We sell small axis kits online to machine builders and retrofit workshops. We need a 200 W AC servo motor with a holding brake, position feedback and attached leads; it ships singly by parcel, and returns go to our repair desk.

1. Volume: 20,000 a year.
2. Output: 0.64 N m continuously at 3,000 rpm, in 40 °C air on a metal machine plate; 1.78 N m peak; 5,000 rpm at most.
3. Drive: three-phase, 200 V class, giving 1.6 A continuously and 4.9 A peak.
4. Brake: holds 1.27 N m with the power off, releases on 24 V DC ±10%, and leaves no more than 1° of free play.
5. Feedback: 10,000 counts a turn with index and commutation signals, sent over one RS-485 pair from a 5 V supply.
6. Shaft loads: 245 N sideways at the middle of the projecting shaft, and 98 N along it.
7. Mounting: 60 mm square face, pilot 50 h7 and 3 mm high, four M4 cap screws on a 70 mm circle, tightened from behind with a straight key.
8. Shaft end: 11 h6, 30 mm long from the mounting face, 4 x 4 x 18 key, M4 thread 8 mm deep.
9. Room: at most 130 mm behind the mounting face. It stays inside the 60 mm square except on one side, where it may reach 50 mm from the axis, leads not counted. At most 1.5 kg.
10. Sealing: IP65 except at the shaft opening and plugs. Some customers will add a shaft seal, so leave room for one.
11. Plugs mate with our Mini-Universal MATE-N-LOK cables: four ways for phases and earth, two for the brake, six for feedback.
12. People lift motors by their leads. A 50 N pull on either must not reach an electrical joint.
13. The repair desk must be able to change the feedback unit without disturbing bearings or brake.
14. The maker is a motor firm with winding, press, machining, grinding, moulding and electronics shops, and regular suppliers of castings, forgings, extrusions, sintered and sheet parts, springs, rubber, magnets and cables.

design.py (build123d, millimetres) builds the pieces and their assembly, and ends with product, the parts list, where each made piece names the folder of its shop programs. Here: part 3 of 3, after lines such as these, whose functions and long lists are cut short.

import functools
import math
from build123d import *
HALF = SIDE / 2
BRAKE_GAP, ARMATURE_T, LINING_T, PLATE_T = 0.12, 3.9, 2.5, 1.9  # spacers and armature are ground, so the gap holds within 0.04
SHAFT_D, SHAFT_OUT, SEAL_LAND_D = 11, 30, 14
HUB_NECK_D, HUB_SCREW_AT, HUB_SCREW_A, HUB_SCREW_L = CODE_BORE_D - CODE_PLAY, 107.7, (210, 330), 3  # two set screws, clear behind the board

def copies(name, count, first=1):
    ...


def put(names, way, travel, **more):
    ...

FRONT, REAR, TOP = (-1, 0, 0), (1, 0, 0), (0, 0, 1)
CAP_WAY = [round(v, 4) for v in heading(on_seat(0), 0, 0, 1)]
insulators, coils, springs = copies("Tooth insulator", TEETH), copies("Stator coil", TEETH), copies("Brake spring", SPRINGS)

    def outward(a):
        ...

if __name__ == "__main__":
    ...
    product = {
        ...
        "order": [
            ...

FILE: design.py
            {"group": "front end", "steps": [{"put": ["Flange-1"]}, put("Wave washer-1", REAR, 15), put("@rotor", REAR, 50)]},
            {"group": "coil", "steps": [{"put": ["Brake bobbin-1"]}, {"put": ["Brake coil-1"], "in_place": "wound"}]},
            {"group": "brake", "steps": [
                {"put": ["Magnet body-1"]}, put("@coil", FRONT, 20), put(springs, FRONT, 20), put(copies("Brake spacer", 3), FRONT, 10), put("Armature-1", FRONT, 10),
                put("Friction disc-1", FRONT, 10), put("Fixed plate-1", FRONT, 10), put(copies("Plate screw", 3), FRONT, 15)]},
            {"group": "disc", "steps": [{"put": ["Encoder hub-1"]}, put("Code disc-1", REAR, 15)]},  # its tracks are centred on the hub's bore under a microscope, within 0.005
            {"group": "board", "steps": [
                {"put": ["Encoder board-1"]}, put("Encoder receiver-1", FRONT, 5), put(["Serial chip-1", "Line driver-1"], REAR, 5), put("Board socket-1", REAR, 5),
                put("Encoder mask-1", FRONT, 5)]},  # bonded true to the two peg holes under a microscope
            {"group": "encoder", "steps": [  # soldered and tested on the bench; it goes on and comes off as a unit
                {"put": ["Encoder base-1"]}, put("Encoder lamp-1", REAR, 15), put("@disc", REAR, 15), put("@board", REAR, 15)]},
            {"put": ["Frame-1"]},
            put("@stator", REAR, 45),
            put("Dowel-1", FRONT, 10), put("Dowel-2", REAR, 10),
            put("@front end", FRONT, 115), put(copies("Flange screw", 4), FRONT, 20),  # the rotor is guided on its two centres
            put("@brake", REAR, 60),  # released by 24 V, so that its disc finds the splines, in view and by hand force
            put(["Rear bearing inner-1", "Rear bearing outer-1"], REAR, 30),  # pressed by its inner ring, with the shaft's front end on the anvil
            put("Circlip-1", REAR, 25),
            put("Brake housing-1", REAR, 65), put(copies("Brake screw", 3), REAR, 25), put(copies("Housing screw", 4), REAR, 55),  # the housing slides over the bearing without force
            put("Earth washer-1", TOP, 10), put("Earth lug-1", TOP, 10), put("Earth screw-1", TOP, 10),
            put("Lead gasket-1", TOP, 10), put("Lead grommet-1", TOP, 10), put("Lead ferrule-1", TOP, 10), put("Brake link socket-1", TOP, 10), put("Brake link plug-1", (0, -1, 0), 5),
            put("Lead cover-1", TOP, 15), put(copies("Lead cover screw", 2), TOP, 20),
            put("@encoder", REAR, 20), put(copies("Board screw", 3), REAR, 20), put("Board plug-1", TOP, 20),  # cover, ferrule, grommet and cap already hang on its lead
            # Phasing: with the brake released, direct current from U to V and W holds the rotor. The hub is turned by its neck to the index and the edge of pole signal U,
            # drawn back until the disc meets the mask, pushed in by the gap against a dial gauge, and locked with thread compound on both screws.
            *[put(name, outward(a), 10) for name, a in zip(copies("Hub screw", 2), HUB_SCREW_A)],
            put("Cover gasket-1", REAR, 20), put("Encoder cover-1", REAR, 25), put(copies("Cover screw", 4), REAR, 30),
            put("Lead ferrule-2", CAP_WAY, 10), put("Encoder grommet-1", CAP_WAY, 10), put("Cable cap-1", CAP_WAY, 10), put(copies("Cap screw", 2), CAP_WAY, 12),
            {"put": copies("Sealant", 2), "in_place": "poured"},
            put("Output key-1", TOP, 10), put("Rating label-1", (0, -1, 0), 5), put("Rating label-2", (0, 1, 0), 5), put("Caution label-1", REAR, 5),
            put(["Power plug-1", "Brake plug-1", "Encoder plug-1"], TOP, 15),
            {"put": ["Cable tie-1"], "in_place": "tied"},
        ],
        "show": [
            {"move": {"brake release": BRAKE_GAP}, "seconds": 0.4},
            {"move": {"shaft": 720}, "seconds": 2},
            {"move": {"shaft": 630}, "seconds": 0.7},
            {"move": {"shaft": 540}, "seconds": 0.7},
            {"move": {"shaft": 0}, "seconds": 1.8},
            {"move": {"brake release": 0}, "seconds": 0.4},
        ],
        "stands": False,
        "mounted": ["Flange-1"],
        "carries": [{"on": ["Shaft-1"], "newtons": 245}],
        "spec": {
            "grams": 1300, "volts": 200, "watts": 200, "ip": 65,  # IP65 except at the shaft's opening and the plugs
            "mates": [["Flange-1", "PCD 70"], ["Shaft-1", "M4"]],
            "work": [{"drive": "brake release", "by": "motor", "out": "brake release", "travel": BRAKE_GAP, "rated": 340}],
            "loads": [{"on": "Shaft-1", "newtons": 245, "way": [0, 0, -1], "at": [-SHAFT_OUT / 2, 0, HALF]},
                      {"on": "Shaft-1", "newtons": 98, "way": [1, 0, 0], "at": [-SHAFT_OUT, 0, HALF]},
                      {"joint": "shaft", "newton_metres": 1.78}],
        },
    }
